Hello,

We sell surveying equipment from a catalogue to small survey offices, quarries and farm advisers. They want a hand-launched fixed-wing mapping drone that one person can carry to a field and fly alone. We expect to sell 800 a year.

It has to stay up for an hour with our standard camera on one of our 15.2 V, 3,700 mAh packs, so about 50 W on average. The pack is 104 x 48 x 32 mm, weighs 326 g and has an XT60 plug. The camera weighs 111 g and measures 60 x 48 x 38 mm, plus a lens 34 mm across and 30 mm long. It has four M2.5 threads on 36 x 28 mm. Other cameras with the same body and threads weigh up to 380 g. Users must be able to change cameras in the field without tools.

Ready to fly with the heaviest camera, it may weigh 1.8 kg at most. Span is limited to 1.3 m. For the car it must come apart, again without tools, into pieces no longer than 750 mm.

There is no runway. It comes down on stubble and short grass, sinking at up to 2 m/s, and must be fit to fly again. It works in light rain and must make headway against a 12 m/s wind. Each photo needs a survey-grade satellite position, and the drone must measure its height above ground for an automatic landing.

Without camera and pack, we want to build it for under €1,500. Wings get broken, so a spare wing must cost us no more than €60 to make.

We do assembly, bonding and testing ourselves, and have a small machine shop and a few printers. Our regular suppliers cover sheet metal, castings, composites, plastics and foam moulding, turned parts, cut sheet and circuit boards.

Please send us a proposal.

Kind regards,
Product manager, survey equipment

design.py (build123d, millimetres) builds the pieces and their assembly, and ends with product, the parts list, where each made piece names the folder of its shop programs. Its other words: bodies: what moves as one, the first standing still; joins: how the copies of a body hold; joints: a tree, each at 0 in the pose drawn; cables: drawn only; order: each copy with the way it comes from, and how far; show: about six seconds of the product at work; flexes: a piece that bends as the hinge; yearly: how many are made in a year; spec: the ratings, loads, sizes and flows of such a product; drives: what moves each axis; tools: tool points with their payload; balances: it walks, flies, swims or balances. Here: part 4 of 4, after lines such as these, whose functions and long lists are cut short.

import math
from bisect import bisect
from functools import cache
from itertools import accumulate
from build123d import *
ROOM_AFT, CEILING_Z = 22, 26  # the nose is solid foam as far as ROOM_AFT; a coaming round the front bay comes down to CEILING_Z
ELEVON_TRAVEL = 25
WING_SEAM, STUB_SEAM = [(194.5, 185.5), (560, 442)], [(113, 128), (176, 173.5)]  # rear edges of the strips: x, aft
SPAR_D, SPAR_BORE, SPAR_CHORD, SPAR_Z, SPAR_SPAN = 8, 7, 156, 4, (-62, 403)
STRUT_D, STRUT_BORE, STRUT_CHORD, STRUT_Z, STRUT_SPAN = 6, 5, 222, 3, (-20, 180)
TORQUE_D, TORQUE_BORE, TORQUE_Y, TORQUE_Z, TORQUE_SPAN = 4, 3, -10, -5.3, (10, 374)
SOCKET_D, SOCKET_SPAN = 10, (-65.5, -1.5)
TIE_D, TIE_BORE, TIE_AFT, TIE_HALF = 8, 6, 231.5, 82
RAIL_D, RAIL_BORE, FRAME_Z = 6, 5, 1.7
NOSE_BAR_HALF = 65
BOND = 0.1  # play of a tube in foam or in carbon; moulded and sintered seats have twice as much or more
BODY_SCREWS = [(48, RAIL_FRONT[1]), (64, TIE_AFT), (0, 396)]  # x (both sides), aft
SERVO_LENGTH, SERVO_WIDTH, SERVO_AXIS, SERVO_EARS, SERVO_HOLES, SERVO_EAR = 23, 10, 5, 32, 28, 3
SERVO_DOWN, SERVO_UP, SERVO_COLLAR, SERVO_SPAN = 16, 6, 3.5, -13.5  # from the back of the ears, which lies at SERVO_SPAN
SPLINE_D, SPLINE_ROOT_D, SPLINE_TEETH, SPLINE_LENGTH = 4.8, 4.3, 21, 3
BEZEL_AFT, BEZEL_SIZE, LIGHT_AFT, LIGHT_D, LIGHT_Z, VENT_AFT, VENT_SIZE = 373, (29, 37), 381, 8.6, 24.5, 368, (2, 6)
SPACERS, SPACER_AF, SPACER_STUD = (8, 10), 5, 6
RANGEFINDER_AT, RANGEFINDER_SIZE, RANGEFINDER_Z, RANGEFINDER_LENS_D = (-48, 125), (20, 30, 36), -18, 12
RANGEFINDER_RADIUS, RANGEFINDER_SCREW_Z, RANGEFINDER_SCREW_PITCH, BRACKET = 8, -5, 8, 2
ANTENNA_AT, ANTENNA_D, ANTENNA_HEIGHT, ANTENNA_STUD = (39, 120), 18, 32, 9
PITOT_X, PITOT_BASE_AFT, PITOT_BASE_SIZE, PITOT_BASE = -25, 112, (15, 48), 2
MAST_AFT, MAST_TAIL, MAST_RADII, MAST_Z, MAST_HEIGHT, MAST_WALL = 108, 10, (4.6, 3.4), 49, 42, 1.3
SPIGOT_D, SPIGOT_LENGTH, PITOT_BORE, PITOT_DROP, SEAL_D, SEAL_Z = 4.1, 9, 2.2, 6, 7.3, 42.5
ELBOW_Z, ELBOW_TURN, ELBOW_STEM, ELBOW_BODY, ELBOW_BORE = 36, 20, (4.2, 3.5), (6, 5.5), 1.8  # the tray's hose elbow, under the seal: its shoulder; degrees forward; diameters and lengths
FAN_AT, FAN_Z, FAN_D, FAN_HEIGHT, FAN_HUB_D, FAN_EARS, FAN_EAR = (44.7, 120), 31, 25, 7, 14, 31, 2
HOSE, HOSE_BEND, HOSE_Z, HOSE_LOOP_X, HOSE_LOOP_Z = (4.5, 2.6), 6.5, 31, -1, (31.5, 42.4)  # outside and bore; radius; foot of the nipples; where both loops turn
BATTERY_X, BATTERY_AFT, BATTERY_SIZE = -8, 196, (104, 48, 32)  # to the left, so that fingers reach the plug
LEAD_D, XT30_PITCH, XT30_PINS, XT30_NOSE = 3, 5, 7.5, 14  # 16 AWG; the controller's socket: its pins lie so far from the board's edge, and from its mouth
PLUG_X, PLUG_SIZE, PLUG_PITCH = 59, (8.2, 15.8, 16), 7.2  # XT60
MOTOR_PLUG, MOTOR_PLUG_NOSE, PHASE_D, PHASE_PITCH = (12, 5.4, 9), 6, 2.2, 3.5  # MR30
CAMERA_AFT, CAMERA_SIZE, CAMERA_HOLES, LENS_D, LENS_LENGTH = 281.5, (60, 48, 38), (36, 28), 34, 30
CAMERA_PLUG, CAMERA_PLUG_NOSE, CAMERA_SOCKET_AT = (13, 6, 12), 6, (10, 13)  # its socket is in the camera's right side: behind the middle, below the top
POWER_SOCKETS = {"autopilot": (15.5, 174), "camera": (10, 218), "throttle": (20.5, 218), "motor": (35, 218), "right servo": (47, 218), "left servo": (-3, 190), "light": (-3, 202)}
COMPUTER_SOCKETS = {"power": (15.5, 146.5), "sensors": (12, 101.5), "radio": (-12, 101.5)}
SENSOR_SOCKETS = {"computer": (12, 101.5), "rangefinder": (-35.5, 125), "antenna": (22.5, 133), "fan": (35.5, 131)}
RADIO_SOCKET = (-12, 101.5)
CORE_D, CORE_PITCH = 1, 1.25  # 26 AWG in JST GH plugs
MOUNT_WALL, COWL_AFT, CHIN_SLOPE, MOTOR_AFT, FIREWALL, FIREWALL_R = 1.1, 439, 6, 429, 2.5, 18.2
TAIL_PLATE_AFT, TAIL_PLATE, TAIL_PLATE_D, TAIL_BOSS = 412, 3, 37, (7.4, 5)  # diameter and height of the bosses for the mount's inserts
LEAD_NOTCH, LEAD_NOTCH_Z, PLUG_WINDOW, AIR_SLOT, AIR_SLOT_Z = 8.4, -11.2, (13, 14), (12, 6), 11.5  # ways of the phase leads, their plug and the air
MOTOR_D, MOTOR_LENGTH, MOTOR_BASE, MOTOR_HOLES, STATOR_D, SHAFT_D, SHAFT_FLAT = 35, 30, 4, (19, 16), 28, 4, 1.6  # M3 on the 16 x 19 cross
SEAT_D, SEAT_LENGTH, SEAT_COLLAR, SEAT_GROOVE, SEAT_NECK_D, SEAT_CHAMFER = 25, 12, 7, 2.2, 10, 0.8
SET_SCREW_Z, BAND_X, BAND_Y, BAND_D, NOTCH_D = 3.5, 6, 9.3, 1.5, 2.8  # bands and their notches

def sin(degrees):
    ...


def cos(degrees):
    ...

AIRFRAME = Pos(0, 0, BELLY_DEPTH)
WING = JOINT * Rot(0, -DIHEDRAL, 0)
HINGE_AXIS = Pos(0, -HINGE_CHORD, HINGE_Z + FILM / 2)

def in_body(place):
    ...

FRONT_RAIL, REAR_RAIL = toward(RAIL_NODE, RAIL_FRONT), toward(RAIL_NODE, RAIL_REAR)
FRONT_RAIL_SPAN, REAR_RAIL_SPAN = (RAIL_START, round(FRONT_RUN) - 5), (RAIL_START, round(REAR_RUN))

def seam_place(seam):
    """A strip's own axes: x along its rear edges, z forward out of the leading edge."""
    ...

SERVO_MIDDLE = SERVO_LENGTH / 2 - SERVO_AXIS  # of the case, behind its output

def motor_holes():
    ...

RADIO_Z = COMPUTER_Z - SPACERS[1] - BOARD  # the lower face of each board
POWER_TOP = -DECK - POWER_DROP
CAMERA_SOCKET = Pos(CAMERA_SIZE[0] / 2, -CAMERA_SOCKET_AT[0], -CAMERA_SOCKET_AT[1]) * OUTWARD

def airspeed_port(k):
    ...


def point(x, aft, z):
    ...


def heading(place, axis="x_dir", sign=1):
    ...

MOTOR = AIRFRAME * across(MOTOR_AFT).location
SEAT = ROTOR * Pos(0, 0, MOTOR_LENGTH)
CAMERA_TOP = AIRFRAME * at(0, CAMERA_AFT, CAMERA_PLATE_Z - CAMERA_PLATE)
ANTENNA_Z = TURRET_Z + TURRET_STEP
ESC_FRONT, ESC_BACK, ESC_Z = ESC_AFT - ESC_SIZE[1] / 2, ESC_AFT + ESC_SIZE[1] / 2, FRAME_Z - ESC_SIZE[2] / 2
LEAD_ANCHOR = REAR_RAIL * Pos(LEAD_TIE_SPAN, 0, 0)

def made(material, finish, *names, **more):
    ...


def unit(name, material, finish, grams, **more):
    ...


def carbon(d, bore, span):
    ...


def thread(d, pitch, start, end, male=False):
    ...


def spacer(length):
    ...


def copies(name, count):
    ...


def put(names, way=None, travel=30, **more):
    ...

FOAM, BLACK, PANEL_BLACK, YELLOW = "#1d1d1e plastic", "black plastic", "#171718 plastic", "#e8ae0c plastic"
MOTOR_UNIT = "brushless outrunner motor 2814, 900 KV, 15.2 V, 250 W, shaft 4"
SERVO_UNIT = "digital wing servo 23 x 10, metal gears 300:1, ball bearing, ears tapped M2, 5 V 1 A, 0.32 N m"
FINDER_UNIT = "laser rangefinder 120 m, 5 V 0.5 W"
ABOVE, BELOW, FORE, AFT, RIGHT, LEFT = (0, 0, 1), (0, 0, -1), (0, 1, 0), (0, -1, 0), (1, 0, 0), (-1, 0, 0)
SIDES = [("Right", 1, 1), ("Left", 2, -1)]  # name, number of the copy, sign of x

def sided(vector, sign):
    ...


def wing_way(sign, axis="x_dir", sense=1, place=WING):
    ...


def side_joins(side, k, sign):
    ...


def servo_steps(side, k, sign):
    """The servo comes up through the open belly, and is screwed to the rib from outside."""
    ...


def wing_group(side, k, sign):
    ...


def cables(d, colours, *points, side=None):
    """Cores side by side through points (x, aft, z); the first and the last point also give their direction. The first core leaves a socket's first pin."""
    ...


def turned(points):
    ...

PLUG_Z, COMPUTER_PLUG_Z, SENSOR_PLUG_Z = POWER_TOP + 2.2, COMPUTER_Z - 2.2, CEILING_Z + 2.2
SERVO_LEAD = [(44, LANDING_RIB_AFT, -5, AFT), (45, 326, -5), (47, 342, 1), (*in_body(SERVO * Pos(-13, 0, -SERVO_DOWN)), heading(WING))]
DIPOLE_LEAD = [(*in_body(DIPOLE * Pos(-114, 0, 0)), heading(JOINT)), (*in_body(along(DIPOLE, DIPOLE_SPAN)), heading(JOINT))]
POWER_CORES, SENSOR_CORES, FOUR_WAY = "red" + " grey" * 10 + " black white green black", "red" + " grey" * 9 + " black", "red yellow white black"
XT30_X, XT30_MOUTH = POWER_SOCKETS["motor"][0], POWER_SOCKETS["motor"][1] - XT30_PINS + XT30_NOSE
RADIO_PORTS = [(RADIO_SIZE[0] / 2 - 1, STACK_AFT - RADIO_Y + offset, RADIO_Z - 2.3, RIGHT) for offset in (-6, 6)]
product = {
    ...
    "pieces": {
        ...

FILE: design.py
        **made("PC", BLACK, "Tray frame", "Catch keeper"),
        **made("aluminium 6061-T6", "black anodised", "Propeller seat", threads=[thread(3, 0.5, (0, side * SEAT_D / 2, SET_SCREW_Z), (0, side * SHAFT_D / 2, SET_SCREW_Z)) for side in (1, -1)]),
        **made("FR4", "green", "Sensor board", "Computer board", "Power board"), **made("FR4", "black", "Radio board"),
        "Spar": carbon(SPAR_D, SPAR_BORE, SPAR_SPAN), "Rear strut": carbon(STRUT_D, STRUT_BORE, STRUT_SPAN), "Torque rod": carbon(TORQUE_D, TORQUE_BORE, TORQUE_SPAN),
        "Wing socket": carbon(SOCKET_D, SPAR_D + BOND, SOCKET_SPAN), "Cross tie": carbon(TIE_D, TIE_BORE, (-TIE_HALF, TIE_HALF)), "Nose bar": carbon(RAIL_D, RAIL_BORE, (-NOSE_BAR_HALF, NOSE_BAR_HALF)),
        "Front rail": carbon(RAIL_D, RAIL_BORE, FRONT_RAIL_SPAN), "Rear rail": carbon(RAIL_D, RAIL_BORE, REAR_RAIL_SPAN),
        "Motor stator": unit(MOTOR_UNIT, "aluminium", "black anodised", 9, threads=[thread(3, 0.5, (x, y, 0), (x, y, MOTOR_BASE)) for x, y in motor_holes()]),
        "Motor windings": unit(MOTOR_UNIT, "copper on silicon steel", "copper", 38),
        "Motor bearing": unit(MOTOR_UNIT, "bearing steel", "steel", 1),
        "Motor rotor": unit(MOTOR_UNIT, "aluminium and steel", "black anodised", 33),
        "Propeller": unit("pusher propeller 8.5 x 6, two blades, double-D bore 8 x 7", "glass-filled nylon", "#b4b4b4 plastic", 12),
        "Rubber band": unit("propeller rubber band 10 x 2, 70 Shore A", "rubber", "#a8a8a8 rubber", 0.15),
        "Motor controller": unit("reversible brushless motor controller 30 A, 4 cells, current limit set to 18 A, with MR30 socket and XT30 lead", "coated FR4 in shrink sleeve", "#24324a plastic", 20),
        "Motor plug": unit("MR30 three-pole motor plug, 30 A", "nylon and brass", "yellow plastic", 1.5),
        "Cable tie": unit("cable tie 3.6 x 100", "nylon", BLACK, 0.3, flexible=True),
        "Lead tie": unit("cable tie 2.5 x 100", "nylon", BLACK, 0.1, flexible=True),
        "Servo case": unit(SERVO_UNIT, "aluminium", BLACK, 13.3, threads=[
            thread(2, 0.4, *((side * SERVO_HOLES / 2 - SERVO_MIDDLE, 0, z) for z in (SERVO_EAR, 0))) for side in (1, -1)]),
        "Servo output": unit(SERVO_UNIT, "steel", "steel", 0.7, threads=[thread(2, 0.4, (0, 0, SERVO_UP + SERVO_COLLAR + SPLINE_LENGTH), (0, 0, SERVO_UP + SERVO_COLLAR - 2.5))]),
        "Battery": unit("lithium-polymer battery pack 4S, 15.2 V 3700 mAh, with protection board, thermistor and pull loop", "pouch cells in shrink sleeve", "#303236 plastic", 326),
        "Battery plug": unit("XT60 battery plug, 30 A", "nylon and brass", "yellow plastic", 4),
        "Battery socket": unit("XT60 board socket, 30 A", "nylon and brass", "yellow plastic", 3.5),
        "Battery strap": unit("hook-and-loop battery strap 16 x 200", "fabric", "red fabric", 2, flexible=True),
        "Camera": unit("mapping camera 20 MP with 10.6 mm lens and six-pole socket, 5 V 4 W", "magnesium and glass", "#2a2a2c paint", 111, threads=[thread(2.5, 0.45, (*p.position,)[:2] + (0,), (*p.position,)[:2] + (-6,)) for p in GridLocations(*CAMERA_HOLES, 2, 2)]),
        "Camera plug": unit("keyed six-pole plug with moulded grip, 2 A", "nylon and brass", BLACK, 1.2),
        "Rangefinder": unit(FINDER_UNIT, "aluminium", "black anodised", 19, threads=[
            thread(2, 0.4, *((RANGEFINDER_SIZE[0] / 2 - deep, side * RANGEFINDER_SCREW_PITCH / 2, RANGEFINDER_SCREW_Z - RANGEFINDER_Z) for deep in (0, 4))) for side in (1, -1)]),
        "Rangefinder lens": unit(FINDER_UNIT, "glass", "#7fae9c plastic", 0.5),
        "Radio module": unit("shielded 2.4 GHz radio module, 3.3 V 1.5 W", "FR4 and tin plate", "tin", 5),
        "Radio antenna": unit("2.4 GHz sleeve dipole with U.FL lead", "brass in plastic", BLACK, 1.5),
        "Satellite antenna": unit("active helical L1/L2 satellite antenna, stud M6", "copper on plastic", "copper", 9, threads=[thread(6, 1, (0, 0, 0), (0, 0, -ANTENNA_STUD), True)]),
        "Fan": unit("axial fan 25 x 7, round frame, 5 V 0.4 W", "glass-filled PBT", BLACK, 4),
        "Pitot elbow": unit("barbed hose elbow 2.4 with bond-in stem 4.2", "polycarbonate", "white plastic", 0.3),
        "Pitot hose": unit("silicone hose 4.5 x 2.6", "silicone", "white rubber", 0.8),
        "Static vent": unit("membrane pressure vent 6.5 with 3 mm hose barb", "nylon", "#050505 plastic", 0.2),
        "Static hose": unit("silicone hose 4.5 x 2.6", "silicone", "white rubber", 0.9),
        "Status lamp": {"bought": "LED 5", "finish": "clear"},
        "Short spacer": spacer(SPACERS[0]), "Long spacer": spacer(SPACERS[1]),
        **{name: {"bought": size, "finish": "blackened steel"} for name, size in {
            "Body screw": "ISO7380 M3x12", "Cover screw": "ISO7380 M3x12", "Tray screw": "ISO7380 M3x8", "Motor screw": "ISO7380 M3x6", "Mount screw": "ISO7380 M3x16", "Set screw": "ISO4026 M3x10",
            "Stack screw": "ISO7380 M2.5x6", "Pitot screw": "ISO7380 M2.5x6", "Camera screw": "ISO7380 M2.5x6", "Bracket screw": "ISO7380 M2.5x8"}.items()},
        **{name: {"bought": size} for name, size in {
            "Coupler screw": "ISO7045 M2x10", "Rangefinder screw": "ISO7045 M2x5", "Servo screw": "ISO7045 M2x12", "Power board screw": "TAPPING 2.2x6.5", "Fan screw": "TAPPING 2.2x6.5",
            "Frame insert": "INSERT M3x4", "Mount insert": "INSERT M3x4", "Tray insert": "INSERT M3x4", "Stack insert": "INSERT M2.5x4", "Pitot insert": "INSERT M2.5x4", "Cover insert": "INSERT M3x4", "Antenna nut": "ISO4035 M6",
            "Lid magnet": "MAGNET 6x2", "Body magnet": "MAGNET 6x2", "Pitot seal": "ORING 4x2"}.items()}},
    "bodies": {
        "airframe": ["Upper body-1"],
        **{f"{side.lower()} elevon": [f"{side} elevon-1", f"{side} drive plate-1", f"Torque rod-{k}", f"Coupler-{k}", f"Coupler screw-{k}", f"Servo output-{k}"] for side, k, _ in SIDES},
        "propeller": ["Motor rotor-1", "Propeller seat-1", "Propeller-1", *copies("Set screw", 2), *copies("Rubber band", 2)]},
    "joins": [
        # Frame, deck, ribs, spars and clips are bonded in jigs, and the body's magnets with the lid on, so that each lies where its mate needs it.
        *(join for side in SIDES for join in side_joins(*side)),
        *(["Upper body-1", name, "glue"] for name in ("Cross tie-1", "Tray frame-1", "Battery deck-1", "Front finger plate-1", "Middle finger plate-1", "Rear finger plate-1", "Light bezel-1", *copies("Body magnet", 2), *copies("Catch keeper", 2))),
        ["Lower body-1", "Belly skin-1", "weld"], *(["Lower body-1", bush, "glue"] for bush in copies("Screw bush", 5)),
        # The knurled inserts are melted in with a hot tip, not pressed cold
        *([insert, joint, "press"] for insert, joint in zip(copies("Frame insert", 5), ("Right corner-1", "Left corner-1", "Right tee-1", "Left tee-1", "Tail joint-1"))),
        *([insert, "Tail joint-1", "press"] for insert in copies("Mount insert", 4)),
        *([insert, "Autopilot tray-1", "press"] for insert in (*copies("Tray insert", 4), *copies("Stack insert", 4), *copies("Pitot insert", 2))),
        *([insert, "Camera plate-1", "press"] for insert in copies("Cover insert", 4)), *(["Camera plate-1", keeper, "snap"] for keeper in copies("Catch keeper", 2)),
        *([magnet, "Battery lid-1", "glue"] for magnet in copies("Lid magnet", 2)),
        *([a, b, "magnet"] for a, b in zip(copies("Lid magnet", 2), copies("Body magnet", 2))),
        # The bands are stretched on, the cable ties ratchet shut and the strap closes by hook and loop: none is knotted
        *([band, held, "tie"] for band in copies("Rubber band", 2) for held in ("Propeller-1", "Propeller seat-1")),
        ["Cable tie-1", "Motor controller-1", "tie"], ["Cable tie-1", "Tail joint-1", "tie"], ["Lead tie-1", "Rear rail-1", "tie"], ["Battery strap-1", "Battery-1", "tie"], ["Battery strap-1", "Battery deck-1", "tie"],
        ["Antenna cover-1", "Autopilot tray-1", "glue"], ["Antenna cap-1", "Antenna cover-1", "glue"], ["Static vent-1", "Autopilot tray-1", "glue"], ["Pitot elbow-1", "Autopilot tray-1", "glue"], ["Pitot mast-1", "Pitot base-1", "glue"],
        ["Pitot hose-1", "Pitot elbow-1", "press"], ["Static hose-1", "Static vent-1", "press"],
        ["Light dome-1", "Light bezel-1", "glue"], ["Status lamp-1", "Light dome-1", "glue"],
        ["Radio module-1", "Radio board-1", "solder"], ["Battery socket-1", "Power board-1", "solder"],
        ["Battery plug-1", "Battery socket-1", "press"], ["Motor plug-1", "Motor controller-1", "press"], ["Camera plug-1", "Camera-1", "press"]],  # their sprung contacts hold them, and a hand pulls them out
    "joints": [
        *({"name": f"{side.lower()} elevon", "type": "hinge", "on": "airframe", "moves": f"{side.lower()} elevon", "at": sided(list((AIRFRAME * WING * HINGE_AXIS).position), sign),
           "axis": wing_way(sign, sense=sign), "range": [-ELEVON_TRAVEL, ELEVON_TRAVEL], "flexes": f"Hinge film-{k}"} for side, k, sign in SIDES),
        {"name": "propeller", "type": "hinge", "on": "airframe", "moves": "propeller", "at": list(MOTOR.position), "axis": list(FORE)}],  # it pushes when it turns the positive way
    # Motor: 900 rpm/V is 0.0106 N m/A, at 12 A for good. The controller holds it to 18 A, some 250 W: from the hand the propeller turns 11,300 rpm, and it reaches 12,500 only in flight.
    # Servos: a third of their stall torque for good.
    "drives": [
        {"joint": "propeller", "by": ["Motor stator-1", "Motor rotor-1"], "rated": 0.12, "peak": 0.19, "speed": 75000},
        *({"joint": f"{side.lower()} elevon", "by": [f"Servo case-{k}", f"Servo output-{k}"], "rated": 0.11, "peak": 0.32, "speed": 500} for side, k, _ in SIDES)],
    "tools": [{"on": "Camera plate-1", "at": list(CAMERA_TOP.position), "payload_kg": 0.38}],
    "balances": True,
    # Rails. 15.2 V, 20 A: the pack, through its XT60 plug (the isolator; there is no stop button), to the power board's current shunt. The pack is charged outside.
    # Behind the shunt, a 30 A fuse feeds the motor alone, and a 5 A fuse three step-down converters of 5 V, 2 A: for the servos, the logic and the camera. 3.3 V: a regulator on each board of the stack.
    # Motor: 30 A controller, on an XT30 lead of 16 AWG and a throttle lead from the power board; three phase leads with an MR30 plug; it stops if its signal is lost. No encoder or brake.
    # Servos, camera and status lamp: a lead each from the power board; their signals and the USB socket's pair reach the computer board through one 15-way harness.
    # The camera has a trigger, a serial link and an exposure line, which goes to the computer and, by the 11-way harness, to the satellite receiver's event input.
    # Rangefinder, satellite antenna, pitot and static hoses and fan (on a transistor): the sensor board. Gyros, accelerometers and barometer: the computer board. Dipoles: two coaxial leads from the radio.
    "cables": [
        *(core for colour, offset in (("red", PLUG_PITCH / 2), ("black", -PLUG_PITCH / 2)) for core in cables(
            LEAD_D, colour, (PLUG_X - 19, BATTERY_AFT + offset, BATTERY_SIZE[2], ABOVE), (PLUG_X - 9.5, BATTERY_AFT + offset, BATTERY_SIZE[2] + 9.5, RIGHT), (PLUG_X, BATTERY_AFT + offset, BATTERY_SIZE[2], BELOW),
            (PLUG_X, BATTERY_AFT + offset, POWER_TOP + PLUG_SIZE[2] + 8, BELOW), side=FORE)),
        *cables(LEAD_D, "red", (XT30_X - XT30_PITCH / 2, XT30_MOUTH, PLUG_Z, AFT), (34, 255, -9.5), (34, 285, -10), (19, 306, -10), (8, ESC_FRONT, ESC_Z, (-0.4, -1, 0.4))),
        *cables(LEAD_D, "black", (XT30_X + XT30_PITCH / 2, XT30_MOUTH, PLUG_Z, AFT), (39, 255, -9.5), (38, 287, -10), (23, 308, -10), (11, ESC_FRONT + 1, ESC_Z, (-0.5, -1, 0.4))),
        *cables(CORE_D, "white black", (*POWER_SOCKETS["throttle"], PLUG_Z, AFT), (25, 250, -10), (29, 280, -10.5), (13, 303, -10), (-2, ESC_FRONT, ESC_Z, (0, -1, 0.4))),
        *(core for colour, k, aside in (("red", -1, -6), ("yellow", 0, 5.6), ("black", 1, 8.2)) for core in cables(
            PHASE_D, colour, (k * PHASE_PITCH, ESC_BACK + MOTOR_PLUG[2], ESC_Z, AFT), (aside, BODY_SCREWS[2][1], ESC_Z - 1, AFT), (k * 2.6, TAIL_PLATE_AFT, -7),
            *((k * 2.6, MOTOR_AFT + offset, LEAD_NOTCH_Z - 1.4, AFT) for offset in (-FIREWALL - 1, MOTOR_BASE + 2.5)))),
        *cables(CORE_D, "orange red brown", (*POWER_SOCKETS["right servo"], PLUG_Z, AFT), (48, 250, -8), *SERVO_LEAD),
        *cables(CORE_D, "orange red brown", (*POWER_SOCKETS["left servo"], PLUG_Z, LEFT), (-20, 199, -8.3), (-24, 226, -8.3), (-41, 258, -8), *turned(SERVO_LEAD)),
        *cables(CORE_D, "green black", (*POWER_SOCKETS["light"], PLUG_Z, LEFT), (-13, 210, -8.3), (-19, 232, -8.3), (-36, 262, -9), (-35, 305, -7), (-22, 335, 5), (-9, 368, 11), (0, LIGHT_AFT, LIGHT_Z - 5, (0, -0.1, 1))),
        # The camera's lead is tied to the rail, so that no pull reaches the board. Beyond the tie it has a loop of 180, of which lifting the camera out takes 115, and is then unplugged at the camera.
        *cables(CORE_D, "red white yellow green blue black", (*POWER_SOCKETS["camera"], PLUG_Z, AFT), (11, 237, -7), (22, 249, -2), (42, 252, 4), (61, 260, 8),
                (*in_body(LEAD_ANCHOR * Pos(0, 0, RAIL_D / 2 + 0.6)), heading(REAR_RAIL)), (53, 293, 7), (48, 306, 8), (57, 316, 10), (68, 306, 12), (76, 277, 15), (74, 257, 17), (64, 249, 19), (55, 259, 20),
                (54, 282, 19), (*in_body(AIRFRAME.inverse() * CAMERA_TOP * CAMERA_SOCKET * Pos(0, 0, CAMERA_PLUG[2])), LEFT)),
        *cables(CORE_D, POWER_CORES, (*POWER_SOCKETS["autopilot"], PLUG_Z, FORE), (*COMPUTER_SOCKETS["power"], COMPUTER_PLUG_Z, FORE)),
        *cables(CORE_D, SENSOR_CORES, (*COMPUTER_SOCKETS["sensors"], COMPUTER_PLUG_Z, FORE), (COMPUTER_SOCKETS["sensors"][0], 94.5, (COMPUTER_PLUG_Z + SENSOR_PLUG_Z) / 2, ABOVE),
                (*SENSOR_SOCKETS["computer"], SENSOR_PLUG_Z, AFT), side=RIGHT),
        *cables(CORE_D, FOUR_WAY, (*COMPUTER_SOCKETS["radio"], COMPUTER_PLUG_Z, FORE), (RADIO_SOCKET[0], 95.7, RADIO_Z + 3.6, BELOW), (*RADIO_SOCKET, RADIO_Z - 2.2, AFT), side=RIGHT),
        *cables(CORE_D, FOUR_WAY, (RANGEFINDER_AT[0], SENSOR_SOCKETS["rangefinder"][1], RANGEFINDER_Z + RANGEFINDER_SIZE[2], ABOVE), (*SENSOR_SOCKETS["rangefinder"], SENSOR_PLUG_Z, RIGHT), side=AFT),
        # The leads of fan and antenna have loops, so that they are plugged in with the sensor board held beside the tray.
        *cables(CORE_D, "red black", (*SENSOR_SOCKETS["fan"], SENSOR_PLUG_Z, RIGHT), (42, 132, 21), (43, 132, 0), (51, 129, -8, RIGHT), (57, 124, 2), (FAN_AT[0] + 6, FAN_AT[1], FAN_Z - 9), (FAN_AT[0] + 5.5, FAN_AT[1], FAN_Z, ABOVE), side=FORE),
        *cables(1.2, "black", (ANTENNA_AT[0] - 3, ANTENNA_AT[1], ANTENNA_Z - ANTENNA_STUD + 1, LEFT), (24, 114, 41), (12, 107, 39), (5, 118, 37), (5, 136, 35), (14, 145, 32), (22, 140, 28.5), (*SENSOR_SOCKETS["antenna"], CEILING_Z + 1.8, FORE), side=FORE),
        *cables(1.2, "#c9a27a", RADIO_PORTS[0], (45, 124, -3), (68, 137.5, -4), *DIPOLE_LEAD),
        *cables(1.2, "#c9a27a", RADIO_PORTS[1], (25, 137, -3), (15, 145, -3), (-25, 149, -3.5), (-66, 145, -4.5), *turned(DIPOLE_LEAD))],
    "order": [
        {"group": "drive", "steps": [
            put("Motor mount-1"), put(["Motor stator-1", "Motor windings-1", *copies("Motor bearing", 2), "Motor rotor-1"], AFT, 40), put(copies("Motor screw", 4), FORE)]},
        {"group": "deck", "steps": [
            put("Power board-1"), put("Battery socket-1", ABOVE), put("Battery deck-1", ABOVE), put(copies("Power board screw", 4), BELOW)]},
        {"group": "frame", "steps": [
            put("Cross tie-1"), put("Right tee-1", RIGHT, 40), put("Left tee-1", LEFT, 40),
            *(put(f"{tube}-{k}", wing_way(sign, place=place), 25) for tube, place in (("Wing socket", WING), ("Front rail", FRONT_RAIL), ("Rear rail", REAR_RAIL)) for _, k, sign in SIDES),
            put(["Right corner-1", "Left corner-1", "Tail joint-1"], BELOW), put("Nose bar-1", ABOVE),
            put(copies("Frame insert", 5), BELOW), put(copies("Mount insert", 4), AFT), put("@deck", ABOVE), put("Motor controller-1", BELOW), put(["Cable tie-1", "Lead tie-1"], in_place="tied")]},
        {"group": "pitot", "steps": [put("Pitot base-1"), put("Pitot mast-1", ABOVE)]},
        {"group": "elbow", "steps": [put("Pitot elbow-1"), put("Pitot hose-1", (cos(ELBOW_TURN), sin(ELBOW_TURN), 0))]},
        {"group": "radio", "steps": [put("Radio board-1"), put("Radio module-1", BELOW)]},
        {"group": "rangefinder", "steps": [
            put("Rangefinder bracket-1"), put(["Rangefinder-1", *copies("Rangefinder lens", 2)], LEFT), put(copies("Rangefinder screw", 2), RIGHT)]},
        {"group": "autopilot", "steps": [
            put("Autopilot tray-1"), put([*copies("Tray insert", 4), *copies("Stack insert", 4)], BELOW), put([*copies("Pitot insert", 2), "Static vent-1", "Pitot seal-1"], ABOVE),
            put("Satellite antenna-1", ABOVE), put("Antenna nut-1", BELOW), put("Antenna cover-1", ABOVE, 45), put("Antenna cap-1", ABOVE), put("@pitot", ABOVE), put(copies("Pitot screw", 2), ABOVE),
            put("@elbow", BELOW), put(["Fan-1", "Static hose-1"], BELOW), put(copies("Fan screw", 2), BELOW), put("Sensor board-1", BELOW), put(copies("Short spacer", 4), BELOW), put("Computer board-1", BELOW), put(copies("Long spacer", 4), BELOW), put("@radio", BELOW),
            put(copies("Stack screw", 2), BELOW), put("@rangefinder", BELOW, 45), put(copies("Bracket screw", 2), BELOW)]},
        {"group": "light", "steps": [put("Light bezel-1"), put("Light dome-1", ABOVE), put("Status lamp-1", BELOW)]},
        {"group": "belly", "steps": [put("Lower body-1"), put("Belly skin-1", BELOW, 50), put(copies("Screw bush", 5), BELOW, 45)]},
        {"group": "lid", "steps": [put("Battery lid-1"), put(copies("Lid magnet", 2), BELOW)]},
        {"group": "payload", "steps": [
            put("Camera plate-1"), put(copies("Cover insert", 4), BELOW), put("Camera-1", BELOW), put(copies("Camera screw", 4), ABOVE), put("Camera cover-1", ABOVE),
            put(copies("Cover screw", 4), ABOVE), put("Camera plug-1", RIGHT)]},
        *(group for side in SIDES for group in wing_group(*side)),
        put("Upper body-1"),
        put(["Front finger plate-1", "Middle finger plate-1", "Rear finger plate-1", *copies("Body magnet", 2)], ABOVE), put("@light", ABOVE),
        put(["Tray frame-1", *copies("Radio antenna", 2), *copies("Catch keeper", 2)], BELOW, 45), put("@frame", BELOW, 45), put(["Right stub cover-1", "Left stub cover-1"], BELOW),
        put("@drive", AFT), put(copies("Mount screw", 4), AFT, 60), put("Motor plug-1", path=[list(Vector(AFT) * (MOTOR_PLUG_NOSE + 1)), list(Vector(BELOW) * 30)]),
        *(put(f"{side} rib-1", wing_way(sign), 50) for side, _, sign in SIDES), *(step for side in SIDES for step in servo_steps(*side)),
        put("@autopilot", ABOVE, 80), put(copies("Tray screw", 4), BELOW, 14), put("@belly", BELOW, 50), put(copies("Body screw", 5), BELOW, 45),
        *(put(f"{side} stub strip-1", wing_way(sign, "z_dir", place=seam_place(STUB_SEAM))) for side, _, sign in SIDES),
        *(put(f"@{side} wing", wing_way(sign), 80) for side, _, sign in SIDES),
        put("@payload", ABOVE, 95), put("Battery-1", ABOVE, 60), put("Battery strap-1", in_place="threaded"), put("Battery plug-1", ABOVE, 60), put("@lid", ABOVE),
        put("Propeller seat-1", AFT), *(put(f"Set screw-{k}", heading(SEAT, "y_dir", -sign)) for _, k, sign in SIDES), put("Propeller-1", AFT),
        put(copies("Rubber band", 2), in_place="wound")],  # each is slid over a blade and stretched into its notches
    # Wings, fins, propeller, pitot, pack and camera are changed from outside; the logs are read at the USB socket under the battery's lid.
    # With the belly off, the autopilot, power board, controller and servos are unplugged and unscrewed; the motor is unplugged there, and its mount unscrewed from behind.
    # Frame and upper body are bonded, and are exchanged as one module.
    "show": [
        {"move": {"propeller": 720}, "seconds": 1},
        {"move": {"propeller": 1800, "right elevon": -ELEVON_TRAVEL, "left elevon": -ELEVON_TRAVEL}, "seconds": 1, "steady": True},
        {"move": {"propeller": 2880, "right elevon": ELEVON_TRAVEL, "left elevon": ELEVON_TRAVEL}, "seconds": 1, "steady": True},
        {"move": {"propeller": 3960, "right elevon": -ELEVON_TRAVEL, "left elevon": ELEVON_TRAVEL}, "seconds": 1, "steady": True},
        {"move": {"propeller": 5040, "right elevon": ELEVON_TRAVEL, "left elevon": -ELEVON_TRAVEL}, "seconds": 1, "steady": True},
        {"move": {"propeller": 5760, "right elevon": 0, "left elevon": 0}, "seconds": 1}],
    "spec": {"grams": 1330, "size": [1160, 705, None], "volts": 15.2, "watts": 50, "run_hours": 1,
             "flows": [{"of": "air", "bar": 0.01, "in": point(PITOT_X, MAST_AFT, MAST_Z + MAST_HEIGHT - 1.5 * PITOT_DROP), "out": point(*airspeed_port(0), HOSE_Z + 1), "bore": 1.5}]},
}
